An integrator equips neurosurgery research groups that rehearse screw placement in the neck. It needs a spine surgery robotic arm system: a robot that points a drill guide along a planned path, on a frame that locks by hand and also carries a tracking camera. The surgeon drills through the guide; the robot only aims. Each system is fitted to one laboratory's table, camera and software, so its users will move things about and add brackets of their own.

The system takes a three-pin skull clamp (M10 screw; starburst of 36 teeth with 60° flanks, between 32 and 44 mm diameter), a tracking camera with two M5 threads 24 mm apart, and an 8 mm drill sleeve. The controller stands beside the table. If power fails, the guide must stay where it is. The guide and its holder come off for steam sterilising, and go back without being adjusted again.

The maker is a small precision machine shop. It has no budget for moulds or dies, and one fitter builds each system.

| Need | Target or limit |
|---|---|
| Systems a year | 5 |
| Guide shift, both directions across its axis | ±40 mm |
| Guide tilt, both directions | ±7° |
| Side load at the guide's upper end | 15 N (1.5 kg), without free play |
| Guide speed | at least 8 mm/s |
| Height adjustment by hand | at least 130 mm, without dropping when released |
| Standing area, with leads | 1100 x 800 mm |
| Total mass | at most 35 kg |
| Supply and earth | 24 V; bonding point to DIN 42801 |
| Cost of parts, without camera and controller | below €30,000 |

---

## What 15 N at the guide asks of a drive

Two shifts and two tilts make four driven axes. I hold the guide in two rings, 80 mm apart along its axis, and its upper end stands 172 mm above their middle. A 15 N side push there loads the nearer ring with 15 x (172 + 40) / 80 = 40 N. If each ring sits on an arm 165 mm long, worked at an 80 mm base, the slide behind it sees 40 x 165 / 80 = 82 N. With the arm swung and the push oblique I estimate 103 N. That figure sizes the drives, the nuts and everything that must be free of play.

## Keeping motors away from the wound

| Choice | Taken | Alternative | Why it loses |
|---|---|---|---|
| Aiming | two arms, each on two slides | a shifting stage with a wrist at the guide | the wrist needs 15 x 0.172 = 2.6 N·m; a 22 mm gearmotor gives 0.23, so it needs another 12:1 stage beside the wound |
| Screw | sliding, 8 x 1 | ball screw | it can run back when power fails, so it needs four brakes |
| Changing distance between the rings | spring blades in one arm | two rigid arms | the rings must come 80 x (1 - cos² 7°) = 1.2 mm nearer at full tilt; rigid arms would bind |
| Holding the robot | two locking arms | one | about 37 N x 0.34 m + 15 N x 0.45 m = 19 N·m of its 25, and one slipping ball turns the guide |
| Frame | slotted profile | welded tube | it needs machining after welding, and has no slots for the users' brackets |

Slides that move together push an arm out; unequal movement swings it. Equal movement of both arms shifts the guide, unequal movement tilts it.

## Four drives that hold without power

Each slide has a 24 V, 14 W gearmotor of 19:1 and an 8 x 1 lead screw. The motor's 14.7 mN·m gives 0.0147 x 19 x 0.81 x 2π / 0.001 x 0.27 = 384 N. At 27% efficiency the screw locks itself. At 11,400 rpm the slide runs at 11,400 / 19 / 60 = 10 mm/s.

Two bronze nuts are sprung apart with about 136 N, or 112 to 146 N depending on how their threads fall. That stays above 103 N, so with springs of nominal force the slide has no play. The price is drag: one way it takes 197 N, and the slide stalls at about 190 N.

Preloaded 9 mm ball rails carry the slides, with two blocks under each lower slider and one under each upper. The screw runs in a matched pair of angular contact bearings in the rear plate and floats in the front plate.

## Arms, pivots and the blades

The lower slider carries the arm on two flanged bearings with centres 21 mm apart. The upper slider holds a roller in a cross slot, because that pin moves across as the arm swings. A leaf spring keeps the roller on one wall with 116 N, where the work asks 87.

The second arm is cut through both legs and joined by 0.3 mm spring steel, free over 3 mm. Lips stop it at 2.9° (0.05 rad). The stress there is 195,000 x 0.3 x 0.05 / (2 x 3) = 490 MPa, about half of yield.

The rings hold gimbals on 90° cone points. With the two front points backed off, holder and gimbals slide out together. Two nuts jammed on each front screw form a shoulder, so running it home restores its preload.

## A frame that one person can set

The column stands behind the patient, on a foot screwed under the rear rail and along a cross rail. Its carriage runs 150 mm on a 15 mm ball rail. If all of its 8 kg hung at the robot's 0.45 m, the runner would see 78 x 0.45 = 35 N·m of its 100. An 80 N gas spring balances the 78 N, and its 20 N of friction covers the difference. Two toggle clamps lock the carriage.

The camera hangs on a third locking arm, from a slider on a boom. The slider moves 150 mm and the boom swings 90°.

## Making five a year without tooling

The cost aim and the lack of moulds lead to stock profile, plate and bar, with bought guides, arms and clamps.

| Pieces | Material | Process | What it asks of the shape |
|---|---|---|---|
| Rails, column, beam, boom | 6063-T6 | sawn, tapped or drilled | straight lengths; threads in the screw ports |
| Body plates, column foot, carriage | 6061-T6 | milled from plate | work from two faces; edge holes in a jig |
| Sliders, robot arms | 7075-T6 | milled | bores reached from outside |
| Base plate, covers, socket panel | 5052-H32 | laser-cut, panel bent | constant thickness |
| Drive and preload nuts | phosphor bronze | turned | thread and outside in one chucking |
| Pivot pins | 42CrMo4 | turned | all diameters on one axis |
| Blades, roller gibs | 301 spring steel | laser-cut | flat |
| Guide tube | 420 stainless | ground, hardened, ground | plain cylinders |
| Guide holder | 316 stainless | turned | bored from the ends |
| Markers, pointer bar, hand controller shells | PA12 | powder printed | wire ducts at no extra cost |

## One lead for the drives

Four 6-way motor leads and four 3-way switch leads would make 36 cores. A board inside the robot closes the position loops, so one screened 8-core cable suffices. It hangs in a loop, follows a locking arm and goes round the column to a socket panel. Robot, camera and three marker leads each have a differently coded M12 plug. Toothed washers bond sockets and panel to the foot, which carries the earth pin.

## Building and servicing it

The fitter sets nuts, bearings and rollers in the sliders on the bench. Rails and lower sliders go on the two stage plates, which then join the rear plate. Screws and motors follow, then the upper sliders, board, front plate and covers. The arms are screwed on from outside, and the holder goes in after them.

A motor comes off with its adapter by two screws, once a key has reached the coupling through a side hole. With the arms unscrewed, the side covers slide off over the pivot pins.

## Check against the brief

| Target | Verdict |
|---|---|
| 5 a year | met in method: no piece needs a mould or die, provided the octagonal 120 mm column and the 70 mm boom are stock sections; a supplier has to be found for both |
| Shift ±40 mm | met in both directions, also together |
| Tilt ±7° | met over the full shift, which sets the length of the body. With the shift centred on the rails, a lower slide would need up to 53 mm away from the motors and 45 toward them, and an upper one 71 and 59. Strokes of 48 mm each way would miss the lower slide's 53 + 45 = 98 by 2, wherever the middle lay. So the strokes are 50 and 67 mm each way, and the middle of the shift lies 4.5 mm toward the motors: the lower slides use 48.5 and 49.5 mm of their 50, the upper ones 66.5 and 63.5 of their 67 |
| 15 N without play | not yet shown, with the guide run down to the bone and its thumb screw tight: 103 N asked, 112 N least nut preload, 132 N rated drive. The spring's tolerance and the guide's weight must fit in the 9 N between; they are to be worked out before release, with a shim beside any spring that is too weak |
| 8 mm/s | met straight along each axis, with 10 mm/s or more; obliquely at the lower end of the shift the 8.2 mm/s is nominal, and the motors' speed tolerance and the voltage lost in the lead are still to be reckoned in. Motors of 10,800 rpm would just miss it there with 7.8 mm/s, and 7.8 x 11,400 / 10,800 = 8.2; at equal power the faster ones leave (150 + 197) x 10,800 / 11,400 - 197 = 132 N of rated drive, where the slower would give 150 |
| Stays put without power | met: self-locking screws, at 27% efficiency where running back takes over 50% |
| Height 130 mm, no drop | met: 150 mm, and 80 + 20 = 100 N keeps the 78 N from dropping; balance to be tested, also at the bottom, where the spring pushes hardest |
| 1100 x 800 mm | met on the table: 940 x 668, about 960 x 690 with the leads on the frame, which leaves 110 mm at the rear for the controller's plugs; above it the camera overhangs by about 230 mm |
| 35 kg | met by estimate: 27 kg; a sum piece by piece comes nearer 31. To be weighed |
| 24 V, DIN 42801 | met: four 24 V drives at 0.9 A take 3.6 A behind a 4 A fuse; the pin is in the column's foot |
| Skull clamp, camera, 8 mm sleeve | met: 36 matching teeth of 60° from 32 to 44 mm, holes for M5 24 mm apart, and liners reamed to 8 H7 |
| Steam sterilising | holder and guide come off; return to position to be tested |
| €30,000 | not costed; served by stock profile, bought arms and guides, and the absence of brakes. Prices must be gathered and summed before release |

These weak spots stay open:

- A push of 100 N along the guide puts 100 x 165 / 21 = 790 N on each pivot bearing of the rigid arm. Their 910 N is reached at about 116 N. The integrator has yet to say how hard users may lean on the guide; more than that needs larger bearings.
- A stalled slide can put 387 N on a roller good for 430. The blow of a running motor against a stop has to be worked out too.
- With the holder out, the flexible arm's stops bear only about 40 N at the ring. It needs a dummy holder in its place, which isn't in the model yet.

I don't accept the open cover slots, and count them as a miss: fingers must stay away while the slides run, and a stalled one presses with up to 387 N. Before release slit rubber lips must close the slots round the moving pins. It has to be worked out how they sit in the 2 mm between a cover and the pivot pin's flange, and how this 20 mm flange gets through them when the cover comes off; that no finger gets past them is to be tested. The model doesn't have the lips yet.


design.py (build123d, millimetres) builds the pieces and their assembly, and ends with product, the parts list, where each made piece names the folder of its shop programs. Its other words: bodies: what moves as one, the first standing still; joins: how the copies of a body hold; joints: a tree, each at 0 in the pose drawn; stops: copies that meet at the end of a range; loops: pins that close a linkage; couples: gears, screws, belts and cables; cables: drawn only; order: each copy with the way it comes from, and how far; show: about six seconds of the product at work; bends: pressed aside as the other moves; carries: the load of its use; yearly: how many are made in a year; spec: the ratings, loads, sizes and flows of such a product; drives: what moves each axis; tools: tool points with their payload. Part 1 of 5:

FILE: design.py
"""Spine surgery robot: a four-axis parallel robot that aims a drill guide, on a lockable passive frame with a tracking camera."""

import math
from functools import cache

from build123d import *


# ---------------------------------------------------------------- standard sizes
PITCH = {2: 0.4, 2.5: 0.45, 3: 0.5, 4: 0.7, 5: 0.8, 6: 1, 8: 1.25, 10: 1.5}  # ISO metric coarse
CLEARANCE = {2: 2.4, 2.5: 2.9, 3: 3.4, 4: 4.5, 5: 5.5, 6: 6.6, 8: 9, 10: 11}  # ISO 273 medium
HEAD = {2: 3.8, 2.5: 4.5, 3: 5.5, 4: 7, 5: 8.5, 6: 10, 8: 13}  # ISO 4762
COUNTERBORE = {2: 4.2, 2.5: 5, 3: 6, 4: 8, 5: 10, 6: 11, 8: 15}
KEY = {2: 1.5, 2.5: 2, 3: 2.5, 4: 3, 5: 4, 6: 5, 8: 6}
SUNK_HEAD = 2.24  # ISO 10642: head over thread diameter
LEAD_IN = 0.3
RUN_FIT, PRESS_FIT = 0.04, 0.02  # taken off, or put on, the shaft
BEARING_BORE, BEARING_D, BEARING_W, BEARING_LAND = 6, 13, 5, 8.2  # 686
PIVOT_BORE, PIVOT_D, PIVOT_W, PIVOT_LAND, PIVOT_RIM, PIVOT_RIM_T = 8, 19, 6, 11.5, 22, 1.5  # F698, good for 910 N
TIGHT_SEAT = PIVOT_D - PRESS_FIT / 2
THRUST_D, THRUST_LAND, THRUST_SHOULDER = 15, 8.6, 12.6  # 719/6, of the same bore and width
ROLLER_BORE, ROLLER_D, ROLLER_W = 5, 13, 4  # 695, good for 430 N
SLOT_GAP, SLOT_LIP, SLOT_W, SLOT_SIDE, SLOT_FLOOR, SLOT_DEPTH = 8.2, 2.5, 15, 5.5, 7, 9  # profile slot 8
SLOT_BED = 4  # under a slot, where set screws bear
PORT_D, PORT_BOSS = 6.8, 12.4  # screw port for M8
SLOT_NUT_L = 18
# Hirth teeth: their number and flank angle, the radii between which they stand, their crests over the pitch plane, and the reliefs inside and round them
CLAMP_TEETH = dict(teeth=36, angle=60, inner=16, outer=22, crest=0.8, relief=2.8, ring=4)  # the skull clamp's starburst
MARKER_TEETH = dict(teeth=12, angle=90, inner=3.5, outer=7, crest=0.3, relief=1.5, ring=2)

# ---------------------------------------------------------------- base
FOOT_H = 12
RAIL = 30
BASE_X0, BASE_X1, BASE_NEAR, PLATE_FAR, PLATE_T = -540, 400, -220, 130, 6
BASE_L, BASE_MID = BASE_X1 - BASE_X0, (BASE_X0 + BASE_X1) / 2
RAIL_Z, RAIL_TOP = FOOT_H + RAIL / 2, FOOT_H + RAIL
TABLE_Z = RAIL_TOP + PLATE_T
CROSS_X = (-500, -70, 190)
PLATE_SCREWS = [(x, y) for x in CROSS_X for y in (-150, 105)] + [(x, BASE_NEAR + RAIL / 2) for x in (-340, 10, 370)]
PLATE_HOLES = [(x, y) for x in (-360, -60, 90, 300) for y in (-75, 75)]
FEET_X = (BASE_X0 + 20, BASE_X1 - 20)
UPRIGHT_D, UPRIGHT_H, UPRIGHT_Y = 12, 80, 195
BRACKET_X, BRACKET_H, BRACKET_FOOT, BRACKET_L, BRACKET_T = -466, 120, 80, 200, 8
BRACKET_BOLTS = [(46, -45), (46, 45)]
CLAMP_X, CLAMP_Z, CLAMP_T, CLAMP_IN, CLAMP_OUT, PIN_RISE = -508, 100, 24, 112, 135, 145
PAD_X0, PAD_T = -452, 28

# ---------------------------------------------------------------- column, carriage and beam
COLUMN_Y, COLUMN_W, COLUMN_FACE, COLUMN_WALL, COLUMN_PORT, COLUMN_TOP = 320, 120, 60, 2.5, 37, 464
COLUMN_FRONT = COLUMN_Y - COLUMN_W / 2
COLUMN_PORTS = [(sx * COLUMN_PORT, sy * COLUMN_PORT) for sx in (-1, 1) for sy in (-1, 1)]
FAR_RAIL_Y, NEAR_RAIL_Y = COLUMN_FRONT - RAIL / 2, BASE_NEAR + RAIL / 2
CROSS_L = FAR_RAIL_Y - NEAR_RAIL_Y - RAIL
FOOT_W, FOOT_BACK, FOOT_BOLT, TONGUE_END, TONGUE_BOLTS, EARTH_AT = 170, 125, 50, 95, (110, 160, 210), (-70, 105)
TOP_T = 10
PANEL_W, PANEL_H, PANEL_FOOT, PANEL_T, PANEL_X, PANEL_BOLT, SOCKET_Z, SOCKET_D = 114, 44, 24, 2, 6, 35, 28, 15  # M15 x 1 sockets
PANEL_BOLT_Y, SOCKET_HOLE, TOOTHED_T = 7 - PANEL_FOOT, SOCKET_D + 0.3, 0.5
SOCKET_L, PLUG_THREAD, PLUG_ELBOW, PLUG_BOOT = 18, 12, 19.5, 28  # M12 x 1 connectors
SOCKETS_X = [22 * k for k in range(-2, 3)]
BEAM_W, BEAM_H, BEAM_L, BEAM_Z, BEAM_GRID, BEAM_WALL, CAP_T = 120, 80, 164, 440, 40, 2.5, 4
BEAM_PORTS = [(x, y) for x in (-BEAM_GRID, 0, BEAM_GRID) for y in (-BEAM_GRID / 2, BEAM_GRID / 2)]
BEAM_BOLTS = [(x, y) for x, y in BEAM_PORTS if x]
PEG_L, PEG_CORE, PEG_TIP, PEG_NOSE = 10, 5.8, 5.2, 2  # the end caps' pegs
PEG_RIBS, PEG_RIB_R, PEG_FREE, PEG_FITTED = 4, 1, 7.1, PORT_D + 0.04  # their crush ribs; across them as sold, and as pressed in
CARRIAGE_T, CARRIAGE_GAP, CARRIAGE_LOW, CARRIAGE_TRAVEL = 16, 16, -72, 150
TIE_LUG_L, TIE_LUG_Y, TIE_HOLE = 28, (-59, -45), 5
CARRIAGE_BACK = COLUMN_FRONT - CARRIAGE_GAP
CARRIAGE_FRONT = CARRIAGE_BACK - CARRIAGE_T
RUNNER_W, RUNNER_L, RUNNER_H, RUNNER_BOLT, RUNNER_THREAD = 34, 57, 24, 13, 6  # EGH15CA ball runner, good for 100 N m
BUFFER_D, BUFFER_L, BUFFER_Z = 15, 20, COLUMN_TOP + TOP_T / 2
RUNNER_Z, RUNNER_SINK = BUFFER_Z - (BUFFER_D + RUNNER_L) / 2, RUNNER_H - CARRIAGE_GAP
TRACK_W, TRACK_H, TRACK_L, TRACK_SEAT = 15, 12.5, CARRIAGE_TRAVEL + RUNNER_L - 1, 7.2  # EGR15U rail, over the column's front slot
TRACK_Z, TRACK_HOLES = RUNNER_Z - CARRIAGE_TRAVEL / 2, [60 * k - 90 for k in range(4)]
SHOE_X, SHOE_Z, SHOE_T, SHOE_PIN_D, SHOE_PIN_SINK = (8.5, 30), (368, 514), CARRIAGE_GAP - 0.2, 6, 12
SHOE_PINS = [(24, z - BEAM_Z) for z in (396, 472)]
STRUT_X, STRUT_Y, STRUT_D, STRUT_L, STRUT_ROD, STRUT_STUD = 70, 380, 15, 240, 6, 9  # a gas spring behind the column carries the carriage
STRUT_ARM_W, STRUT_ARM_H, STRUT_ARM_BOLTS = 15, 25, (5.5, 19.5)
TOGGLES = [(80, 64), (47, -60)]  # from the beam's middle: right, up
TOGGLE_HOLES = [(sx * 10, sy * 13) for sx in (-1, 1) for sy in (-1, 1)]
TOGGLE_REACH, TOGGLE_OPEN = 65, 100
BAR_PIVOT, HANDLE_PIVOT, KNEE_PIVOT, LINK_PIVOT = (-10, 18), (-10, 38), (2.6, 30.5), (22, 20)  # the knee lies past centre
ROOT_PLATE_L, ROOT_PLATE_H, ROOT_PLATE_T, ROOT_Y, ROOT_PITCH, ROOT_BOLT = 135, 36, 10, 143, 94, 20

# ---------------------------------------------------------------- boom and camera
BOOM_W, BOOM_L, BOOM_WALL, BOOM_PORT = 70, 508, 2.2, 28
BOOM_PORTS = [(sx * BOOM_PORT, sy * BOOM_PORT) for sx in (-1, 1) for sy in (-1, 1)]
HEAD_L, HEAD_W, HEAD_H, HEAD_CORNER, FLANGE_T, FLANGE_BOLT_Y, FLANGE_BOLT_Z = 84, 96, 76, 24, 10, 41.5, (-26, 0, 26)
POST_D, POST_SPIGOT, POST_BOLT_R, BUSH_D, BUSH_L, BUSH_RIM, BUSH_RIM_T = 40, 12, 13, 44, 20, 54, 2
SWIVEL_STOP_R, SWIVEL_RANGE, SWIVEL_PIN_D, SWIVEL_PIN_SINK = 34, 90, 8, 8
CAP_D, CAP_H, CAP_PIN_D = 76, 22, 4
CAP_RECESS_D, CAP_RECESS, CAP_SPRING_H = 17, 9, 1  # a disc spring, pressed from 1.25 to 1, keeps 1 kN on the bushes' rims
HEAD_Z = COLUMN_TOP + TOP_T + BUSH_RIM_T
BOOM_Z, BOOM_X = HEAD_Z + HEAD_H / 2, -HEAD_L / 2 - FLANGE_T
SADDLE_X, SADDLE_L, SADDLE_W, SADDLE_T, SADDLE_SHIFT, SADDLE_TRAVEL = -512, 58, 40, 8, 8, 150
SADDLE_POST_D, SADDLE_H, SADDLE_BEVEL, SADDLE_FLAT, SADDLE_STUD_Z = 34, 42, 4, 15, 26
CAMERA_D, CAMERA_L, CAMERA_FLAT, CAMERA_CAP, CAMERA_BACK = 80, 290, 26, 8, 39
CAMERA_AT, CAMERA_RISE, CAMERA_AIM, CAMERA_MOUNT = (-726, 125, 602), 4, 45, 28
CAMERA_BRACKET_L, CAMERA_BRACKET_W, CAMERA_BRACKET_T, CAMERA_POST, CAMERA_POST_H, CAMERA_STUD_Z = 64, 22, 6, 20, 40, 28
CAMERA_BRACKET_SHIFT, CAMERA_BOLTS, CAMERA_BROW, CAMERA_BROW_Z = -12, (-55, -31), 4, 31
CAMERA_SLIT, CAMERA_WINDOW, CAMERA_WINDOW_AT, CAMERA_SCREW_ANGLE = (120, 7), (9, 54), 116, 75
CAMERA_PANEL, CAMERA_PLATE, CAMERA_PLATE_AT, CAMERA_PLATE_ANGLE = (248, 57), (42, 10), -104, 62

# ---------------------------------------------------------------- jointed arms
UPPER_L, FORE_L, HUB_D, HUB_H, HUB_BORE, STUD_H, STUD_L = 185, 157, 30, 18, 14, 27, 9
ROOT_END = dict(ball=18, neck=8, mouth=26, tail=19, length=44, tube=12, rod=7)
WRIST_END = dict(ball=14, neck=6.5, mouth=20, tail=15, length=36, tube=10, rod=5.5)
WEDGE_R, WEDGE_ANGLE, KNOB_R, KNOB_H = 5.5, 20, 30, 52
ELBOWS_TOWARD = [(-238, 130, 528), (-240, 246, 528), (-696, 290, 674)]

# ---------------------------------------------------------------- robot: X along the guide, Y toward the motors, Z toward the crossbar
ROBOT_AT, ROBOT_ROLL, ROBOT_DIP = (-403.2, 64, 458.1), 48, 6
BODY_W, BODY_H, BODY_L, FRONT_T, REAR_T, COVER_T, TOP_PLATE_T = 63, 110, 192, 8, 20, 1.5, 7.5
INNER_L = BODY_L - FRONT_T - REAR_T
MID_Y = FRONT_T + INNER_L / 2
LUG_W, LUG_Z, LUG_HOLE, REAR_LUG_T, LUG_SCREW, LUG_SEAT = 40, 36, 18, 10, 12, 3.8
LUG_SCREWS = [(sx * LUG_SCREW, sy * LUG_SCREW) for sx in (-1, 1) for sy in (-1, 1)]
CROSSBAR_D, CROSSBAR_L, MOUNT_T, MOUNT_FACE = 22, BODY_L - FRONT_T - REAR_LUG_T, 20, 24
STAGE_X, STAGE_T, STAGE_TOP, STAGE_LOW, STAGE_TONGUE, STAGE_ROWS = 7.5, 8, -12, -99, 1, (-18, -55, -92)
STAGE_SCREWS = [(side * STAGE_X, z) for side in (-1, 1) for z in STAGE_ROWS]
STAGE_NOTCH, STAGE_FACE = -29, STAGE_X + STAGE_T / 2
GUIDE_L, GUIDE_W, GUIDE_H, GUIDE_SINK, GUIDE_Z = INNER_L - 2, 9, 6.5, 0.5, (-77, -38)  # MGN9 rails, which end clear of both end plates: lower, upper
GUIDE_HOLES = [20 * k - 70 for k in range(8)]
BLOCK_W, BLOCK_L, BLOCK_H, BLOCK_THREAD, BLOCKS_X = 20, 29, 10, 3, ((-15, 15), (0,))  # MGN9C, good for 2500 N: two under a lower slider, one under an upper
BLOCK_HOLES = [(sx * 5, sy * 7.5) for sx in (-1, 1) for sy in (-1, 1)]
SLIDER_HOLES = [[(middle + x, y) for middle in middles for x, y in BLOCK_HOLES] for middles in BLOCKS_X]
BLOCK_TOP = STAGE_FACE - GUIDE_SINK + BLOCK_H
SCREW_X, SCREW_RISE, SCREW_D, SCREW_LEAD, SHAFT_D = 19.5, 19, 8, 1, 4
SCREW_Z = [z + SCREW_RISE for z in GUIDE_Z]
SCREW_AXES = [(side * SCREW_X, z) for side in (-1, 1) for z in SCREW_Z]
SLIDER_L, SLIDER_LEG, SLIDER_OUT, SLIDER_IN = (50, 30), 30, 10, 9  # lower, upper; the lower one's leg carries the pivot
NUT_D, NUT_L, NUT_FLAT, NUT_KEY_X, NUT_KEY_D = 12, 9, 5.5, 10, 2
NUT_FLOAT = 0.8  # from the key pin to the end of the preload nut's flat: room for any phase of the two nuts' threads, and for wear
SPRING_L, SPRING_FREE, SPRING_D, SPRING_WIRE, SPRING_COILS = 10, 14, 11.7, 1.7, 2.5  # 136 N against play: 15 N at the tube's head asks up to 103 of a slide
STROKE = (50, (INNER_L - SLIDER_L[1]) / 2)  # each way: lower, upper
SHIFT_MIDDLE = 4.5  # the middle of the guide's shift lies this far toward the motors from the middle of the strokes, so that they suffice for full tilt at its corners
STOP_PIN_D = 5
STOP_PIN_SEAT, STOP_PIN_X = STOP_PIN_D - PRESS_FIT, STROKE[0] + (SLIDER_LEG + STOP_PIN_D) / 2
SWITCH_L, SWITCH_W, SWITCH_H, SWITCH_PITCH, SWITCH_FACE, SWITCH_X, SWITCH_Z = 24, 6, 4.5, 14, 4, 58, (-62, -46.7)  # at the rear of the stroke; it senses in its middle
SWITCH_RISE = (0.2, 1)  # out of the stage plate: the lower switch senses its slider's aluminium across 0.3, the upper its block's steel across 0.5
GLAND_THREAD, CROSSBAR_SEAT = (12, 1.5), CROSSBAR_D + 0.1
THRUST_SEAT, GLAND_Z = 16, -30
LEAD_SLOT_Z, LEAD_SLOT_L, LEAD_SLOT_W, LEAD_PITCH, GROMMET_L = -7, 18, 8, 3.8, 10  # passes a motor's plug
ADAPTER_D, ADAPTER_L, ADAPTER_BOLT, PILOT_D, FACE_SCREW_R = 24, 20, 15.5, 14, 9.5
EAR_R, EAR_TOP, EAR_WAIST, EAR_GAP = 3.5, 4, 26, 0.6
FACE_SCREWS = [(FACE_SCREW_R * math.cos(math.radians(a)), FACE_SCREW_R * math.sin(math.radians(a))) for a in (0, 120, 240)]
MOTOR_D, GEARHEAD_L, MOTOR_L, ENCODER_L = 22, 26, 32, 15
COUPLING_D, COUPLING_L, COUPLING_HUB, COUPLING_Z, COUPLING_SCREW, KEY_HOLE = 12, 16, 5, 1.5, 4, 3.5  # each hub has a tangential clamp screw
ENCODER_SCREWS, ENCODER_SEAT = [(-7.5, 0), (7.5, 0)], 9
BOARD_ENDS, BOARD_W, BOARD_R, BOARD_T, BOARD_LIFT, BOARD_SCREW = (-64, 55), 22, 1, 1.6, 4, 40
BOARD_HOLES = [(sx * BOARD_SCREW, sy * STAGE_X) for sx in (-1, 1) for sy in (-1, 1)]
BOARD_MOTOR_X, BOARD_SWITCHES = (32, 16, -16, -32), [(x, y) for y in (5, -5) for x in (-60, -53)]  # all plugs go in from above
TOP_SCREWS_Y, TOP_SCREW_Z = (MID_Y - 68, MID_Y, MID_Y + 68), -4
FRONT_EDGE_Z, REAR_EDGE_Z, BOTTOM_SCREW_X = (-31, -80), (-38.5, -80), 22
FRONT_HOLES = {4: [(13, -39), (27, -21), (13, -73), (27, -91)], 2.5: [(21, -30), (21, -82), (0, -34), (0, -76)]}  # by diameter, and mirrored
COVER_SCREWS = [(y, TOP_SCREW_Z) for y in TOP_SCREWS_Y] + [(FRONT_T / 2, z) for z in FRONT_EDGE_Z] + [(BODY_L - REAR_T / 2, z) for z in REAR_EDGE_Z]
COVER_SLOTS, COVER_KEYHOLE = (11, 14), 21
BOTTOM_SCREWS = [(side * BOTTOM_SCREW_X, y) for side in (-1, 1) for y in (FRONT_T / 2, BODY_L - REAR_T / 2)]

# ---------------------------------------------------------------- robot arms and guide
PIVOT_Z, ARM_BASE, ARM_X, ARM_T, TIP = -96, 80, 40, 8, (-165, 6)
PIVOT_R, ROLLER_R, NECK_R, RING_D, RING_T, RING_BORE, RING_FLAT = 12, 8, 10, 38, 14, 30.4, 18.6
LOWER_LEG, UPPER_LEG, WINDOW_X = (-2, -0.05, 20), (80, 0.435, 17.5), -18  # a leg: height at the pivots, slope, depth
PIVOT_FLANGE_D, PIVOT_FLANGE_SINK, ARM_SCREW_SINK, PIVOT_SCREWS = 20, 3, 3, [(sx * 5, sy * 5) for sx in (-1, 1) for sy in (-1, 1)]
PIVOT_SPAN, PIVOT_SHOULDER, PIVOT_BOSS, PIVOT_THREAD, PIVOT_TAIL, SPACER_BORE = 27, 10, 24, 6, 3.5, PIVOT_BORE + 0.1  # 100 N along the guide puts 790 N on each bearing
ROLLER_PIN_D, ROLLER_PIN_SINK, ROLLER_SHOULDER, ROLLER_THREAD_L, ROLLER_DEPTH = 8, 3, 6.6, 5, 4.4
GIB_L, GIB_W, GIB_T, GIB_SPAN, GIB_AT, GIB_HOLE = 16, 4, 0.8, 12, (21, 7.7), 1.2
GIB_PRESS, GIB_GIVE = 0.12, 0.15  # bent by 0.12, the gib holds the roller on the far wall with 116 N, where the work asks 87; at 0.15 it lies on its own wall
GIB_BACK = GIB_PRESS - ROLLER_D / 2 - GIB_T
BLADE_X, BLADE_GAP, BLADE_T, BLADE_W, STRIP_L, STRIP_SINK = -28, 3, 0.3, 15, 11, 2
STRIP_T = (ARM_T - BLADE_T) / 2
LIP_T, LIP_GAP, LIP_TIP, LIP_ROOT = 2, 0.2, 4, 8  # lips on both faces meet at 2.9 degrees, with 490 MPa in the blades
STRIP_SCREWS, STRIP_DOWELS, STRIP_DOWEL_D = [(-2.5, -4), (2.5, 4)], [(-2.5, 4), (2.5, -4)], 2.5
STRIP_DOWEL_HOLE = STRIP_DOWEL_D + 0.05  # the strips slip over their dowels
GIMBAL_D, GIMBAL_BORE, GIMBAL_T, GIMBAL_GAP, GIMBAL_NUT_H = 27.5, 22, 10, 0.3, 2
CONE_MOUTH, CONE_PILOT, CONE_TIP = 2.8, 1.5, 0.4  # each pivot is a 90 degree cone, set in its seat with 100 N outside the ring and 200 N inside
TRUNNION_D, TRUNNION_L, TRUNNION_LAND, TRUNNION_SEAT, TRUNNION_TIP = 3, 3.2, 4, 14.8, GIMBAL_D / 2 - 1  # seat and tip from the ring's middle
HOLDER_D, HOLDER_ENDS, JOURNAL_D, SLEEVE_L, HOLDER_THREAD, HOLDER_PITCH, DRAG_RING_Z = 20, (-50, 53), 17, 12, 15, 1, -46
CUP_D, HOLDER_NUT_L, HOLDER_NUT_IN = 19.4, 7.5, 1  # the sleeve turns between two 90 degree cones
TUBE_D, TUBE_BORE, TUBE_ENDS, TUBE_HEAD_D, TUBE_HEAD_L, DRILL_BORE = 12, 10, (-137, 172), 16, 24, 2.5  # for a 4 mm screw and a 2.4 mm drill
TUBE_SEAT_D, TUBE_NOSE_D, TUBE_NOSE_L = TUBE_D + 2 * PRESS_FIT, 11.6, 2  # the nose leads it through the O-ring
LINER_D, LINER_BORE, LINER_L, TOOL_D = 10.2, 8.01, 14, 8  # a reamed liner in each end of the tube; pressed in, it closes to 8 H7
TUBE_SHANK_D, TUBE_STOP_D, TUBE_STOP_L, TUBE_SCREW_L = 12.5, 15, 4, 8  # the screw's head clears the front plate by 1.3 even with the slides at their stops
TUBE_LAND = 7  # the head grips only here, below the liner

# ---------------------------------------------------------------- markers, pointer and hand controller
MARKER_ENDS, MARKER_W, MARKER_Z, WING_X, WING_SPAN, WING_H, DIODE_D, DIODE_SINK = (-32, 53), 9, (4, 11), 22, 22, 30, 4, 2
MARKER_FOOT_D, MARKER_FLANGE, MARKER_SHANK_D, MARKER_SHANK_L, MARKER_FLATS, MARKER_FLATS_Z = 14, 2.5, 8, 10, 7, 5.5  # a steel foot in each marker
MARKER_DIODES = [(-27, 0, MARKER_Z[1]), (48, 0, MARKER_Z[1]), (WING_X, -WING_SPAN, WING_H), (WING_X, WING_SPAN, WING_H)]
DUCT_D, MARKER_LANE, POINTER_LANE, BOSS_DUCT = 2, 5.5, 5.4, (4.9, 4.2)  # ways for the diodes' wires
BONE_AT, BONE_ANGLE, BONE_POST_D, BONE_POST_L = (-441, 6, 309), 30, 9, 42
FORK_W, FORK_T, FORK_L, FORK_DEPTH, FORK_R = 24, 10, 30, 14, 2  # the post ends in a fixed and a hinged jaw, for a spinous process 5 to 15 across
SCALLOP_X, SCALLOP_R, SCALLOP_PITCH, BONE_T = 4, 2.5, 4, 12  # three teeth in each jaw bite into the bone
JAW_HUB_R, JAW_ROOM, JAW_PIN_D, JAW_TONGUE, JAW_SLOT, JAW_LEAN, JAW_LIFT, JAW_OPEN = 3.5, 4, 3, 3.9, 4, 25, 3.5, 21
JAW_Z, JAW_TOP, JAW_ROOF = FORK_DEPTH + JAW_HUB_R, FORK_DEPTH + 2 * JAW_HUB_R, FORK_DEPTH + 2 * JAW_HUB_R + JAW_LIFT
BONE_SCREW_X, BONE_SCREW_L = 7, 12
STALK_D, STALK_SEAT, STALK_LEGS, STALK_BEND, STALK_R = 4, 10, (76, 29), 48, 12
KNUCKLE_D, KNUCKLE_L, KNUCKLE_FLAT, BONE_MARKER_ANGLE = 18, 14, 6.5, 40
STALK_SINK = 4  # in the knuckle, whose hole ends clear of the marker screw's thread
POINTER_D, POINTER_ENDS, POINTER_WING_X, POINTER_WING_H, POINTER_POST, POINTER_PEG = 12, (-92, 63), -35, 30, 9, 3
POINTER_DIODES = [(-78, 0, POINTER_POST), (55, 0, POINTER_POST), (POINTER_WING_X, -WING_SPAN, POINTER_WING_H), (POINTER_WING_X, WING_SPAN, POINTER_WING_H)]
POINTER_CORE_D, POINTER_CORE_L = 7, 140
PROBE_D, PROBE_SEAT, PROBE_LEGS, PROBE_BENDS, PROBE_R = 4, 10, (17, 9, 46), (25, -30), 8
POINT_L, POINT_TIP, POINT_SPIGOT_D, POINT_SPIGOT_L = 10, 0.3, 2, 5
CLIP_L, CLIP_JAW, CLIP_WALL, CLIP_MOUTH, CLIP_T = 44, 10, 1.8, 10.8, 8  # the pointer goes in and out with about 38 N
CLIP_NECK, CLIP_TANG, CLIP_TANG_END = 10, 18, 132
GRIP_AT, GRIP_ROLL, GRIP_WALL, GRIP_SCREWS, GRIP_CLIP_X, TRACKBALL_X, BUTTON_X = (-149, -195), 11, 2.5, (22, 138), 157, 98, 62
GRIP_SEATS, GRIP_SCREW_L, GRIP_HOLE, GRIP_BOSS, GRIP_RIB = (-11, -7), 19, 3.3, 9, 3
TRIGGER_L, TRIGGER_W, TRIGGER_IN, TRIGGER_OUT = 30, 20, 22, 33
GRIP_HANDLE = [(0, 38, 40, 15), (8, 49, 51, 18), (30, 52, 54, 19), (55, 52, 53, 19), (80, 49, 49, 18)]  # x, wide, high, corner
GRIP_HEAD = [(72, 60, 54, 20), (88, 61, 54, 20), (105, 61, 54, 20), (128, 50, 44, 17), (148, 30, 26, 10)]  # it steps out from the handle
GRIP_NOSE = GRIP_HEAD[-1][0]

X, Y, Z = Vector(1, 0, 0), Vector(0, 1, 0), Vector(0, 0, 1)
DOWN, UP = (Align.CENTER, Align.CENTER, Align.MAX), (Align.CENTER, Align.CENTER, Align.MIN)


# ================================================================ features
def facing(point, out, right=None):
    """A place whose z points the way out."""
    return Plane(origin=Vector(point), z_dir=Vector(out), x_dir=right and Vector(right)).location


def toward(place, way):
    return (place * Pos(way)).position - place.position


def level(points, z):
    return [(x, y, z) for x, y in points]


def polar(radius, degrees):
    return radius * math.cos(math.radians(degrees)), radius * math.sin(math.radians(degrees))


def drill(points, out, d, depth):
    with Locations(*[facing(p, out) for p in points]):
        Cylinder(d / 2, depth, align=DOWN, mode=Mode.SUBTRACT)


def funnel(points, out, mouth, d):
    with Locations(*[facing(p, out) for p in points]):
        Cone(d / 2, mouth / 2, (mouth - d) / 2, align=DOWN, mode=Mode.SUBTRACT)


def tap(points, out, m, depth, blind=True):
    drill(points, out, m, depth)
    if blind:
        drill(points, out, m - PITCH[m], depth + 3 * PITCH[m])


def seat(points, out, d, depth):
    """A fitting bore with its lead-in."""
    drill(points, out, d, depth)
    funnel(points, out, d + 2 * LEAD_IN, d)


def counterbore(points, out, m, sink, depth):
    drill(points, out, CLEARANCE[m], depth)
    drill(points, out, COUNTERBORE[m], sink)


def countersink(points, out, m, depth):
    drill(points, out, CLEARANCE[m], depth)
    funnel(points, out, SUNK_HEAD * m, CLEARANCE[m])


def stud(points, out, d, length):
    with Locations(*[facing(p, out) for p in points]):
        Cylinder(d / 2, length, align=UP)


def block(xs, ys, zs, mode=Mode.ADD):
    with Locations((sum(xs) / 2, sum(ys) / 2, sum(zs) / 2)):
        Box(abs(xs[1] - xs[0]), abs(ys[1] - ys[0]), abs(zs[1] - zs[0]), mode=mode)


def outline(corners, plane=Plane.XY):
    """A sketch through corners (x, y) or (x, y, radius)."""
    with BuildSketch(plane) as sketch:
        with BuildLine():
            Polyline(*[c[:2] for c in corners], close=True)
        make_face()
        for x, y, radius in (c for c in corners if len(c) > 2):
            fillet(sketch.vertices().sort_by_distance((x, y, 0))[0], radius)
    return sketch.sketch


def rounded(xs, ys, radius, z=0):
    return outline([(xs[0], ys[0], radius), (xs[1], ys[0], radius), (xs[1], ys[1], radius), (xs[0], ys[1], radius)], Plane.XY.offset(z))


def oblong(a, b, width, plane=Plane.XY):
    with BuildSketch(plane) as sketch:
        with Locations(((a[0] + b[0]) / 2, (a[1] + b[1]) / 2)):
            SlotCenterToCenter(math.dist(a, b), width, rotation=math.degrees(math.atan2(b[1] - a[1], b[0] - a[0])))
    return sketch.sketch


def turned(corners):
    """The half section through corners (diameter, z), for a revolve about Z."""
    return outline([(c[0] / 2, *c[1:]) for c in corners], Plane.XZ)


def ring_section(bore, d, z0, z1, edge=LEAD_IN):
    inside = [(bore + 2 * edge, z1), (bore, z1 - edge), (bore, z0 + edge), (bore + 2 * edge, z0)] if bore else [(0, z1), (0, z0)]
    return turned([(d - 2 * edge, z0), (d, z0 + edge), (d, z1 - edge), (d - 2 * edge, z1), *inside])


def tooth_slope(teeth, angle, **_):
    return math.tan(math.pi / 2 / teeth) / math.tan(math.radians(angle / 2))


def starburst(place, teeth, angle, inner, outer, crest, relief, ring):
    """Cuts Hirth teeth in a face whose z points out: V grooves that deepen outward, between two reliefs."""
    slope, start, run = tooth_slope(teeth, angle), inner - 0.5, outer - inner + 1
    root, half = -crest - slope * start, relief * math.tan(math.radians(angle / 2))
    vee = outline([(0, root), (half, root + relief), (-half, root + relief)], Plane.YZ.offset(start))
    groove = Solid.extrude(vee.face(), (run, 0, -slope * run))
    with Locations(place):
        Cylinder(inner, relief, align=DOWN, mode=Mode.SUBTRACT)
    with Locations(place * Pos(0, 0, -relief)):
        add(plain_ring(2 * outer, 2 * (outer + ring), relief), mode=Mode.SUBTRACT)
    with Locations(*[place * Rot(0, 0, 360 * k / teeth) for k in range(teeth)]):
        add(groove, mode=Mode.SUBTRACT)


def meshing(place, teeth, crest, **_):
    """The toothed face that meshes with the one at place."""
    return place * Pos(0, 0, -2 * crest) * Rot(180, 0, 0) * Rot(0, 0, 180 / teeth)


def belt(circles, plane=Plane.XY):
    """The outline of a belt round circles (x, y, radius), given anticlockwise."""
    runs = []
    for (x0, y0, r0), (x1, y1, r1) in zip(circles, circles[1:] + circles[:1]):
        angle = math.atan2(y1 - y0, x1 - x0) - math.acos((r0 - r1) / math.hypot(x1 - x0, y1 - y0))
        runs.append([(x + r * math.cos(angle), y + r * math.sin(angle)) for x, y, r in ((x0, y0, r0), (x1, y1, r1))])
    with BuildSketch(plane) as sketch:
        with BuildLine():
            for (start, end), (after, _) in zip(runs, runs[1:] + runs[:1]):
                TangentArc(end, after, tangent=Line(start, end) % 1)
        make_face()
    return sketch.sketch


def bent_rod(d, legs, bends, radius):
    """A rod that starts along X and bends in the XY plane; gives it with the place of its far end."""
    with BuildPart() as rod:
        with BuildLine() as path:
            last = Line((0, 0), (legs[0], 0))
            for angle, leg in zip(bends, legs[1:]):
                last = JernArc(last @ 1, last % 1, radius, angle)
                last = Line(last @ 1, last @ 1 + (last % 1) * leg)
        with BuildSketch(Plane.YZ):
            Circle(d / 2)
        sweep(path=path.line)
    return rod.part, facing(last @ 1, Z, last % 1)


def octagon(across, face):
    a, f = across / 2, face / 2
    return [(-f, -a), (f, -a), (a, -f), (a, f), (f, a), (-f, a), (-a, f), (-a, -f)]


def square(w, h):
    return [(-w / 2, -h / 2), (w / 2, -h / 2), (w / 2, h / 2), (-w / 2, h / 2)]


def profile_section(shape, slots, ports, wall=0, webs=()):
    """An extruded section. slots: (x, y, angle of the face's normal); wall: hollow to that wall; webs: from a port to what carries it."""
    half = [(SLOT_GAP / 2, 1), (SLOT_GAP / 2, -SLOT_LIP), (SLOT_W / 2, -SLOT_LIP), (SLOT_W / 2, -SLOT_SIDE), (SLOT_FLOOR / 2, -SLOT_DEPTH)]
    housing = [(SLOT_W / 2 + wall, 0), (SLOT_W / 2 + wall, -SLOT_SIDE - wall / 2), (SLOT_FLOOR / 2 + wall / 2, -SLOT_DEPTH - SLOT_BED)]
    both = lambda side: [(-u, v) for u, v in side] + side[::-1]
    places = [Location((x, y, 0), angle - 90) for x, y, angle in slots]
    with BuildSketch() as section:
        add(outline(shape))
        if wall:
            offset(outline([c[:2] for c in shape]), -wall, kind=Kind.INTERSECTION, mode=Mode.SUBTRACT)
            with Locations(*places):
                Polygon(*both(housing), align=None)
            with Locations(*ports):
                Circle(PORT_BOSS / 2)
            for a, b in webs:
                add(oblong(a, b, wall))
        with Locations(*places):
            Polygon(*both(half), align=None, mode=Mode.SUBTRACT)
        with Locations(*ports):
            Circle(PORT_D / 2, mode=Mode.SUBTRACT)
    return section.sketch


def four_slots(across):
    return [(*polar(across / 2, a), a) for a in (0, 90, 180, 270)]


# ================================================================ base
def rail_section():
    return profile_section([(*c, 2) for c in square(RAIL, RAIL)], four_slots(RAIL), [(0, 0)])


def make_long_rail():
    with BuildPart() as rail:
        extrude(rail_section(), BASE_L / 2, both=True)
        drill([(0, RAIL / 2, x - BASE_MID) for x in CROSS_X], Y, SLOT_GAP, RAIL)
    return rail.part


def make_cross_rail():
    with BuildPart() as rail:
        extrude(rail_section(), CROSS_L / 2, both=True)
        for way in (-1, 1):
            tap([(0, 0, way * CROSS_L / 2)], way * Z, 8, 20, blind=False)
    return rail.part


def make_base_plate():
    with BuildPart() as plate:
        extrude(rounded((BASE_X0, BASE_X1), (BASE_NEAR, PLATE_FAR), 4), PLATE_T)
        countersink(level(PLATE_SCREWS, PLATE_T), Z, 6, PLATE_T)
        tap([(BRACKET_X + x, y, PLATE_T) for x, y in BRACKET_BOLTS], Z, 8, PLATE_T, blind=False)
        drill(level(PLATE_HOLES, PLATE_T), Z, 12, PLATE_T)
    return plate.part


def make_upright_pin():
    with BuildPart() as pin:
        revolve(turned([(0, -8), (4.6, -8), (6, -7.3), (6, -2), (4.6, -2), (4.6, 0), (18, 0), (18, 9), (UPRIGHT_D, 12), (UPRIGHT_D, UPRIGHT_H - 1.5), (UPRIGHT_D - 3, UPRIGHT_H), (0, UPRIGHT_H)]), Axis.Z)
    return pin.part


BRACKET_SEAT = facing((0, 0, CLAMP_Z - TABLE_Z), -X, Z)


def make_angle_bracket():
    """The skull clamp locks in its teeth in steps of 10 degrees."""
    with BuildPart() as bracket:
        corners = [(0, 0), (BRACKET_FOOT, 0), (BRACKET_FOOT, BRACKET_T), (BRACKET_T, BRACKET_T), (BRACKET_T, BRACKET_H), (0, BRACKET_H)]
        extrude(outline(corners, Plane.XZ), BRACKET_L / 2, both=True)
        drill(level(BRACKET_BOLTS, BRACKET_T), Z, CLEARANCE[8], BRACKET_T)
        drill([BRACKET_SEAT.position], -X, CLEARANCE[10], BRACKET_T)
        starburst(BRACKET_SEAT, **CLAMP_TEETH)
    return bracket.part


# ================================================================ column
def column_section():
    webs = [((x, y), (math.copysign(43.5, x), math.copysign(43.5, y))) for x, y in COLUMN_PORTS]
    return profile_section([(*c, 2) for c in octagon(COLUMN_W, COLUMN_FACE)], four_slots(COLUMN_W), COLUMN_PORTS, COLUMN_WALL, webs)


def make_column():
    with BuildPart() as column:
        extrude(column_section(), COLUMN_TOP - FOOT_H)
        tap(level(COLUMN_PORTS, 0), -Z, 8, 22, blind=False)
        tap(level(COLUMN_PORTS, COLUMN_TOP - FOOT_H), Z, 8, 22, blind=False)
    return column.part


FOOT_BOLTS = [(side * FOOT_BOLT, FAR_RAIL_Y) for side in (-1, 1)] + [(CROSS_X[1], y) for y in TONGUE_BOLTS]


def make_column_foot():
    """Bolted under the far rail, and by its tongue under a cross rail, so that the column can't nod."""
    a, front, end, edge = FOOT_W / 2, -COLUMN_W / 2 - RAIL, TONGUE_END - COLUMN_Y, CROSS_X[1] + RAIL / 2
    with BuildPart() as foot:
        extrude(outline([(-a, end, 8), (edge, end, 8), (edge, front, 20), (a, front, 8), (a, FOOT_BACK, 8), (-a, FOOT_BACK, 8)]), FOOT_H)
        countersink(level(COLUMN_PORTS, 0), -Z, 8, FOOT_H)
        countersink([(x, y - COLUMN_Y, 0) for x, y in FOOT_BOLTS], -Z, 6, FOOT_H)
        tap([(PANEL_X + side * PANEL_BOLT, FOOT_BACK + PANEL_BOLT_Y, FOOT_H) for side in (-1, 1)], Z, 4, FOOT_H, blind=False)
        tap(level([(STRUT_X, STRUT_Y - COLUMN_Y), EARTH_AT], FOOT_H), Z, 6, FOOT_H, blind=False)
        drill([(0, 0, FOOT_H)], Z, 60, FOOT_H)
    return foot.part


def make_socket_panel():
    with BuildPart() as panel:
        t = PANEL_T
        corners = [(-PANEL_FOOT, 0), (0, 0, 2 * t), (0, PANEL_H), (-t, PANEL_H), (-t, t, t), (-PANEL_FOOT, t)]
        extrude(outline(corners, Plane.YZ), PANEL_W / 2, both=True)
        drill([(side * PANEL_BOLT, PANEL_BOLT_Y, t) for side in (-1, 1)], Z, CLEARANCE[4], t)
        drill([(x, 0, SOCKET_Z) for x in SOCKETS_X], Y, SOCKET_HOLE, t)
    return panel.part


POST_BOLTS = [polar(POST_BOLT_R, a) for a in (30, 150, 270)]


def make_column_top():
    with BuildPart() as top:
        extrude(outline([(*c, 2) for c in octagon(COLUMN_W, COLUMN_FACE)]), TOP_T)
        countersink(level(COLUMN_PORTS, TOP_T), Z, 8, TOP_T)
        seat([(0, 0, TOP_T)], Z, POST_SPIGOT, TOP_T)
        drill(level(POST_BOLTS, TOP_T), Z, CLEARANCE[6], TOP_T)
        seat([(SWIVEL_STOP_R, 0, TOP_T)], Z, SWIVEL_PIN_D, SWIVEL_PIN_SINK)
        tap([(0, -COLUMN_W / 2, TOP_T / 2)], -Y, 6, 10)  # for the upper buffer
    return top.part


def make_pivot_post():
    height, spigot = HEAD_H + 2 * BUSH_RIM_T - 0.5, POST_SPIGOT - RUN_FIT
    with BuildPart() as post:
        d = POST_D - 4 * RUN_FIT  # the bushes close when they are pressed in
        revolve(turned([(0, -5), (spigot - 1, -5), (spigot, -4.5), (spigot, 0), (d - 1, 0), (d, 0.5), (d, height - 1), (d - 2, height), (0, height)]), Axis.Z)
        tap(level(POST_BOLTS, 0), -Z, 6, 14)
        tap([(0, 0, height)], Z, 8, 18)
        seat([(POST_BOLT_R, 0, height)], Z, CAP_PIN_D, 8)
    return post.part


def make_pivot_bush():
    with BuildPart() as bush:
        d = BUSH_D + 3 * PRESS_FIT
        revolve(turned([(POST_D + 1, -BUSH_RIM_T), (BUSH_RIM, -BUSH_RIM_T), (BUSH_RIM, 0), (d, 0), (d, BUSH_L - 0.5), (d - 1, BUSH_L), (POST_D, BUSH_L), (POST_D, 0.5 - BUSH_RIM_T)]), Axis.Z)
    return bush.part


def make_pivot_cap():
    with BuildPart() as cap:
        revolve(turned([(CLEARANCE[8], 0), (CAP_D - 1, 0), (CAP_D, 0.5), (CAP_D, CAP_H - 1.5), (CAP_D - 3, CAP_H), (CAP_RECESS_D, CAP_H), (CAP_RECESS_D, CAP_H - CAP_RECESS), (CLEARANCE[8], CAP_H - CAP_RECESS)]), Axis.Z)
        seat([(POST_BOLT_R, 0, 0)], -Z, CAP_PIN_D + 0.1, 7)  # keeps it from turning with the boom
    return cap.part


# ================================================================ boom
FLANGE_BOLTS = [(side * FLANGE_BOLT_Y, z) for side in (-1, 1) for z in FLANGE_BOLT_Z]


def make_boom_head():
    a, b, c = HEAD_L / 2, HEAD_W / 2, HEAD_CORNER
    with BuildPart() as head:
        extrude(outline([(-a, -b), (a - c, -b, 3), (a, c - b, 3), (a, b - c, 3), (a - c, b, 3), (-a, b)]), HEAD_H)
        seat([(0, 0, 0)], -Z, BUSH_D, HEAD_H)
        with BuildSketch():  # the stop pin's track
            with BuildLine(mode=Mode.PRIVATE) as track:
                CenterArc((0, 0), SWIVEL_STOP_R, 0.8, SWIVEL_RANGE - 1.6)
            SlotArc(track.edge(), SWIVEL_PIN_D + 1)
        extrude(amount=6, mode=Mode.SUBTRACT)
        tap([(-a, y, HEAD_H / 2 + z) for y, z in FLANGE_BOLTS], -X, 6, 14)
    return head.part


def make_boom_flange():
    with BuildPart() as flange:
        extrude(rounded((-HEAD_W / 2, HEAD_W / 2), (-HEAD_H / 2, HEAD_H / 2), 2), FLANGE_T)
        countersink(level(BOOM_PORTS, FLANGE_T), Z, 8, FLANGE_T)
        drill(level(FLANGE_BOLTS, FLANGE_T), Z, CLEARANCE[6], FLANGE_T)
    return flange.part


def boom_section():
    webs = [((x, y), (math.copysign(BOOM_W / 2 - BOOM_WALL, x), math.copysign(BOOM_W / 2 - BOOM_WALL, y))) for x, y in BOOM_PORTS]
    return profile_section([(*c, 3) for c in square(BOOM_W, BOOM_W)], four_slots(BOOM_W), BOOM_PORTS, BOOM_WALL, webs)


def make_boom():
    with BuildPart() as boom:
        extrude(boom_section(), BOOM_L)
        tap(level(BOOM_PORTS, 0), -Z, 8, 22, blind=False)
    return boom.part


def make_camera_slider():
    xs = (SADDLE_SHIFT - SADDLE_L / 2, SADDLE_SHIFT + SADDLE_L / 2)
    with BuildPart() as slider:
        extrude(rounded(xs, (-SADDLE_W / 2, SADDLE_W / 2), 3), SADDLE_T)
        block(xs, (-4, 4), (-2, 0))  # key for the boom's slot
        revolve(turned([(0, SADDLE_T), (SADDLE_POST_D, SADDLE_T), (SADDLE_POST_D, SADDLE_H - SADDLE_BEVEL), (SADDLE_POST_D - 2 * SADDLE_BEVEL, SADDLE_H), (0, SADDLE_H)]), Axis.Z)
        block((-SADDLE_POST_D, -SADDLE_FLAT), (-SADDLE_W, SADDLE_W), (SADDLE_T, SADDLE_H), Mode.SUBTRACT)
        drill([(0, 0, SADDLE_H)], Z, 6.2, SADDLE_H + 2)
        tap([(-SADDLE_FLAT, 0, SADDLE_STUD_Z)], -X, 8, 22)
    return slider.part


def make_camera_bracket():
    with BuildPart() as bracket:
        brow = [(-CAMERA_POST - CAMERA_BROW, CAMERA_POST_H, 2), (-CAMERA_POST - CAMERA_BROW, CAMERA_BROW_Z), (-CAMERA_POST, CAMERA_BROW_Z - CAMERA_BROW, 5.5)]
        corners = [(0, 0), (0, CAMERA_POST_H, 2), *brow, (-CAMERA_POST, CAMERA_BRACKET_T, 5.5), (-CAMERA_BRACKET_L, CAMERA_BRACKET_T), (-CAMERA_BRACKET_L, 0)]
        extrude(outline(corners, Plane.XZ), CAMERA_BRACKET_W / 2, both=True)
        drill([(x, 0, CAMERA_BRACKET_T) for x in CAMERA_BOLTS], Z, CLEARANCE[5], CAMERA_BRACKET_T)
        tap([(0, 0, CAMERA_STUD_Z)], X, 8, 12)
    return bracket.part


# ================================================================ carriage and beam
RUNNER_HOLES = [(sx * RUNNER_BOLT, sy * RUNNER_BOLT) for sx in (-1, 1) for sy in (-1, 1)]
RUNNER_BOLTS = [(x, y + RUNNER_Z - BEAM_Z) for x, y in RUNNER_HOLES]
SHOE_SEATS = [(side * x, y) for side in (1, -1) for x, y in SHOE_PINS]
STRUT_BOLTS = [(STRUT_X, y) for y in STRUT_ARM_BOLTS]

def make_carriage():
    """z = 0 is its back, toward the column. Two ears carry the toggle clamps, and the cables are tied to a lug on the left."""
    a, b = BEAM_W / 2, BEAM_H / 2
    (ux, uy), (lx, ly) = TOGGLES
    lug = [(-a, TIE_LUG_Y[1], 8.5), (-a - TIE_LUG_L, TIE_LUG_Y[1], 4), (-a - TIE_LUG_L, TIE_LUG_Y[0], 4), (-a, TIE_LUG_Y[0], 8.5)]
    with BuildPart() as carriage:
        extrude(outline([(-a, CARRIAGE_LOW, 4), (lx - 22, CARRIAGE_LOW, 8.5), (lx - 16, ly - 22, 4), (lx + 20, ly - 22, 4), (lx + 20, -b, 8.5), (ux + 20, b - 20, 8.5), (ux + 20, uy + 20, 4), (ux - 20, uy + 20, 4), (ux - 20, b, 8.5), (-a, b, 4), *lug]), CARRIAGE_T)
        drill([(-a - TIE_LUG_L / 2, sum(TIE_LUG_Y) / 2, CARRIAGE_T)], Z, TIE_HOLE, CARRIAGE_T)
        block((-RUNNER_W / 2, RUNNER_W / 2 + 0.1), (-100, 100), (0, RUNNER_SINK), Mode.SUBTRACT)  # the runner's seat
        counterbore(level(RUNNER_BOLTS, CARRIAGE_T), Z, 4, 3, CARRIAGE_T)
        seat(level(SHOE_SEATS, 0), -Z, SHOE_PIN_D, SHOE_PIN_SINK + 1)
        countersink(level(BEAM_BOLTS, 0), -Z, 8, CARRIAGE_T)
        counterbore(level(STRUT_BOLTS, CARRIAGE_T), Z, 5, 5.5, CARRIAGE_T)
        tap([(x + u, y + v, CARRIAGE_T) for x, y in TOGGLES for u, v in TOGGLE_HOLES], Z, 4, 9)
        extrude(oblong((lx - TOGGLE_REACH, ly), (lx - TOGGLE_REACH - 12, ly), 17), CARRIAGE_T, mode=Mode.SUBTRACT)  # the lower spindle swings through
    return carriage.part


def make_brake_shoe():
    """Each toggle clamp has its own, notched round the runner. Where the spindle presses above the column, the shoe's heel bears on the carriage, and it grips as a lever."""
    (x0, x1), (y0, y1), notch = SHOE_X, [z - BEAM_Z for z in SHOE_Z], RUNNER_W / 2 + 1
    low, high = (RUNNER_Z - BEAM_Z + side * (RUNNER_L / 2 + 1) for side in (-1, 1))
    with BuildPart() as shoe:
        extrude(outline([(x0, y0, 3), (x1, y0, 3), (x1, y1, 3), (x0, y1, 3), (x0, high, 1), (notch, high, 3.2), (notch, low, 3.2), (x0, low, 1)]), SHOE_T / 2, both=True)
        drill(level(SHOE_PINS, SHOE_T / 2), Z, SHOE_PIN_D + 0.1, SHOE_T)
    return shoe.part


def make_strut_arm():
    """Reaches from the carriage's back, at z = 0, past the column to the gas spring."""
    reach = STRUT_Y - CARRIAGE_BACK
    with BuildPart() as arm:
        Box(STRUT_ARM_W, STRUT_ARM_H, reach + 10, align=DOWN)
        tap([(0, y - STRUT_ARM_H / 2, 0) for y in STRUT_ARM_BOLTS], Z, 5, 16)
        tap([(0, -STRUT_ARM_H / 2, -reach)], -Y, 6, STRUT_STUD + 2)
    return arm.part


def beam_section():
    a, b = BEAM_W / 2, BEAM_H / 2
    slots = [(x, side * b, side * 90) for x in (-BEAM_GRID, 0, BEAM_GRID) for side in (-1, 1)] + [(side * a, y, 90 - side * 90) for y in (-BEAM_GRID / 2, BEAM_GRID / 2) for side in (-1, 1)]
    webs = [((x, y), (x, math.copysign(b - SLOT_DEPTH, y))) for x, y in BEAM_PORTS] + [((x, y), (math.copysign(a - SLOT_DEPTH, x), y)) for x, y in BEAM_BOLTS]
    return profile_section([(*c, 3) for c in square(BEAM_W, BEAM_H)], slots, BEAM_PORTS, BEAM_WALL, webs)


def make_beam():
    with BuildPart() as beam:
        extrude(beam_section(), BEAM_L)
        tap(level(BEAM_BOLTS, 0), -Z, 8, 22, blind=False)
    return beam.part


def make_root_plate():
    with BuildPart() as plate:
        extrude(rounded((-ROOT_PLATE_L / 2, ROOT_PLATE_L / 2), (-ROOT_PLATE_H / 2, ROOT_PLATE_H / 2), 4), ROOT_PLATE_T)
        tap([(side * ROOT_PITCH / 2, 0, ROOT_PLATE_T) for side in (-1, 1)], Z, 8, ROOT_PLATE_T, blind=False)
        counterbore([(side * ROOT_BOLT, 0, ROOT_PLATE_T) for side in (-1, 1)], Z, 6, 6, ROOT_PLATE_T)
    return plate.part


# ================================================================ robot body
def end_plate_outline(lug=True):
    a, b, top = BODY_W / 2, LUG_W / 2, LUG_Z + LUG_W / 2
    return outline([(-a, -BODY_H), (a, -BODY_H), (a, 0), *([(b, 0, 5.5), (b, top, 8), (-b, top, 8), (-b, 0, 5.5)] if lug else []), (-a, 0)])


def stage_grooves(z):
    for side in (-1, 1):
        extrude(oblong((side * STAGE_X, STAGE_TOP), (side * STAGE_X, STAGE_LOW), STAGE_T + 0.1, Plane.XY.offset(z)), STAGE_TONGUE, both=True, mode=Mode.SUBTRACT)


def cover_threads(heights, z):
    for side in (-1, 1):
        tap([(side * BODY_W / 2, h, z) for h in heights], side * X, 3, 6)
    tap([(side * BOTTOM_SCREW_X, -BODY_H, z) for side in (-1, 1)], -Y, 3, 6)


def make_front_plate():
    """z = 0 is its inner face."""
    with BuildPart() as plate:
        extrude(end_plate_outline(), FRONT_T)
        stage_grooves(0)
        seat(level(SCREW_AXES, 0), -Z, BEARING_D, BEARING_W + 0.5)  # the bearings float
        for d, holes in FRONT_HOLES.items():
            drill(sorted({(side * x, z, FRONT_T) for x, z in holes for side in (-1, 1)}), Z, d, 2)
        counterbore(level(STAGE_SCREWS, FRONT_T), Z, 3, 3.2, FRONT_T)
        drill([(0, LUG_Z, FRONT_T)], Z, LUG_HOLE, FRONT_T)
        counterbore([(x, LUG_Z + y, FRONT_T) for x, y in LUG_SCREWS], Z, 4, FRONT_T - LUG_SEAT, FRONT_T)
        cover_threads(FRONT_EDGE_Z, FRONT_T / 2)
    return plate.part


ADAPTER_BOLTS = [(x, z + side * ADAPTER_BOLT) for x, z in SCREW_AXES for side in (-1, 1)]


def lead_slot(squeeze=0):
    half = (LEAD_SLOT_L - LEAD_SLOT_W) / 2
    return oblong((-half, LEAD_SLOT_Z), (half, LEAD_SLOT_Z), LEAD_SLOT_W + 2 * squeeze)


def make_rear_plate():
    """z = 0 is its outer face, where the motors stand."""
    with BuildPart() as plate:
        extrude(end_plate_outline(), REAR_LUG_T)
        extrude(end_plate_outline(lug=False), REAR_T)
        stage_grooves(REAR_T)
        seat(level(SCREW_AXES, 0), -Z, THRUST_D, THRUST_SEAT)  # each takes a matched pair of angular contact bearings, back to back
        drill(level(SCREW_AXES, 0), -Z, THRUST_SHOULDER, REAR_T)
        counterbore(level(STAGE_SCREWS, 0), -Z, 3, 10, REAR_T)
        tap(level(ADAPTER_BOLTS, 0), -Z, 3, 7.5)
        drill([(0, GLAND_Z, 0)], -Z, GLAND_THREAD[0], REAR_T)  # M12 x 1.5 gland
        extrude(lead_slot(), REAR_T, mode=Mode.SUBTRACT)
        drill([(0, LUG_Z, 0)], -Z, LUG_HOLE, REAR_LUG_T)
        counterbore([(x, LUG_Z + y, 0) for x, y in LUG_SCREWS], -Z, 4, REAR_LUG_T - LUG_SEAT, REAR_LUG_T)
        cover_threads(REAR_EDGE_Z, REAR_T / 2)
    return plate.part


def make_stage_plate():
    """Carries the two rails of one arm. z = 0 is its inner face. It serves both sides, so each end has seats for the switches."""
    end, post, foot, waist = INNER_L / 2 + STAGE_TONGUE, 66, STROKE[0] + PIVOT_BOSS / 2 + 0.5, PIVOT_Z + PIVOT_BOSS / 2 + 0.5
    half = [(foot, waist, 4.5), (foot, STAGE_LOW), (end, STAGE_LOW), (end, STAGE_TOP), (post, STAGE_TOP), (post, STAGE_NOTCH, 4.5)]
    with BuildPart() as plate:
        extrude(outline(half + [(-c[0], *c[1:]) for c in half[::-1]]), STAGE_T)
        for side in (-1, 1):
            extrude(rounded(sorted((side * 6, side * (SWITCH_X - SWITCH_L / 2 - 4))), (GUIDE_Z[0] + 6, GUIDE_Z[1] - 6), 4.5), STAGE_T, mode=Mode.SUBTRACT)
            tap([(side * end, z, STAGE_T / 2) for z in STAGE_ROWS], side * X, 3, 9.5)
        for z, switch, rise in zip(GUIDE_Z, SWITCH_Z, SWITCH_RISE):
            block((-end, end), (z - GUIDE_W / 2, z + GUIDE_W / 2 + 0.1), (STAGE_T - GUIDE_SINK, STAGE_T), Mode.SUBTRACT)
            tap([(x, z, STAGE_T) for x in GUIDE_HOLES], Z, 3, STAGE_T, blind=False)
            for side in (-1, 1):
                extrude(oblong((side * (SWITCH_X - SWITCH_L), switch), (side * (SWITCH_X + SWITCH_L / 2), switch), SWITCH_W + 0.4, Plane.XY.offset(STAGE_T)), rise - SWITCH_H, mode=Mode.SUBTRACT)
                tap([(side * SWITCH_X + way * SWITCH_PITCH / 2, switch, STAGE_T) for way in (-1, 1)], Z, 2, STAGE_T, blind=False)
        seat([(side * STOP_PIN_X, STAGE_ROWS[-1], STAGE_T) for side in (-1, 1)], Z, STOP_PIN_SEAT, STAGE_T)
        tap([(side * BOARD_SCREW, STAGE_NOTCH, STAGE_T / 2) for side in (-1, 1)], Y, 2.5, 6)
    return plate.part


def make_top_plate():
    with BuildPart() as plate:
        ys = (0.1 - INNER_L / 2, INNER_L / 2 - 0.1)
        block((-BODY_W / 2, BODY_W / 2), ys, (-TOP_PLATE_T, 0))
        block((-22, 22), ys, (-TOP_PLATE_T, -2), Mode.SUBTRACT)  # room for the leads
        for side in (-1, 1):
            tap([(side * BODY_W / 2, y - MID_Y, TOP_SCREW_Z) for y in TOP_SCREWS_Y], side * X, 3, 6)
    return plate.part


def make_side_cover():
    roller, half = PIVOT_Z + ARM_BASE - 1, COVER_SLOTS[1] / 2
    with BuildPart() as cover:
        extrude(rounded((0, BODY_L), (-BODY_H, 0), 1), COVER_T)
        for stroke, z, width in zip(STROKE, (PIVOT_Z, roller), COVER_SLOTS):
            extrude(oblong((MID_Y - stroke, z), (MID_Y + stroke, z), width), COVER_T, mode=Mode.SUBTRACT)
        extrude(rounded((MID_Y - STROKE[1] - half, MID_Y), (roller - half, roller + half), 1), COVER_T, mode=Mode.SUBTRACT)
        drill([(MID_Y - STROKE[0], PIVOT_Z, COVER_T)], Z, COVER_KEYHOLE, COVER_T)  # behind the arm; the cover comes off over the pivot pin's flange
        drill(level(COVER_SCREWS, COVER_T), Z, CLEARANCE[3], COVER_T)
    return cover.part


def make_bottom_cover():
    with BuildPart() as cover:
        extrude(rounded((-BODY_W / 2 - COVER_T, BODY_W / 2 + COVER_T), (0, BODY_L), 1), COVER_T)
        drill(level(BOTTOM_SCREWS, COVER_T), Z, CLEARANCE[3], COVER_T)
    return cover.part


def make_crossbar():
    with BuildPart() as bar:
        Cylinder(CROSSBAR_D / 2, CROSSBAR_L - 1, align=UP)  # short of the lugs; it is bonded in the mounts
        drill([(0, 0, 0)], -Z, LUG_HOLE, CROSSBAR_L)
    return bar.part


MOUNT_SEAT = facing((0, -LUG_W / 2, MOUNT_T / 2), -Y, X)


def make_arm_mount():
    """Sits on the crossbar against a lug, and takes a jointed arm's M8 stud."""
    with BuildPart() as mount:
        extrude(rounded((-LUG_W / 2, MOUNT_FACE), (-LUG_W / 2, LUG_W / 2), 4), MOUNT_T)
        seat([(0, 0, 0)], -Z, CROSSBAR_SEAT, MOUNT_T)
        tap(level(LUG_SCREWS, 0), -Z, 4, 10)
        tap([(MOUNT_FACE, 0, MOUNT_T / 2)], X, 8, MOUNT_FACE - 8, blind=False)
        tap([MOUNT_SEAT.position], -Y, 4, LUG_W / 2 - 8, blind=False)
        starburst(MOUNT_SEAT, **MARKER_TEETH)
    return mount.part


def make_connector_board():
    with BuildPart() as board:
        extrude(rounded(BOARD_ENDS, (-BOARD_W / 2, BOARD_W / 2), BOARD_R), BOARD_T)
        drill(level(BOARD_HOLES, BOARD_T), Z, 2.7, BOARD_T)
    return board.part


# ================================================================ drives
NUT_AXIS = (SCREW_RISE, SCREW_X - BLOCK_TOP)
SLIDER_PIVOT, SLIDER_EDGE, CHANNEL_Y = PIVOT_Z - GUIDE_Z[0], -BLOCK_W / 2 - 1.4, -BLOCK_W / 2 - 3
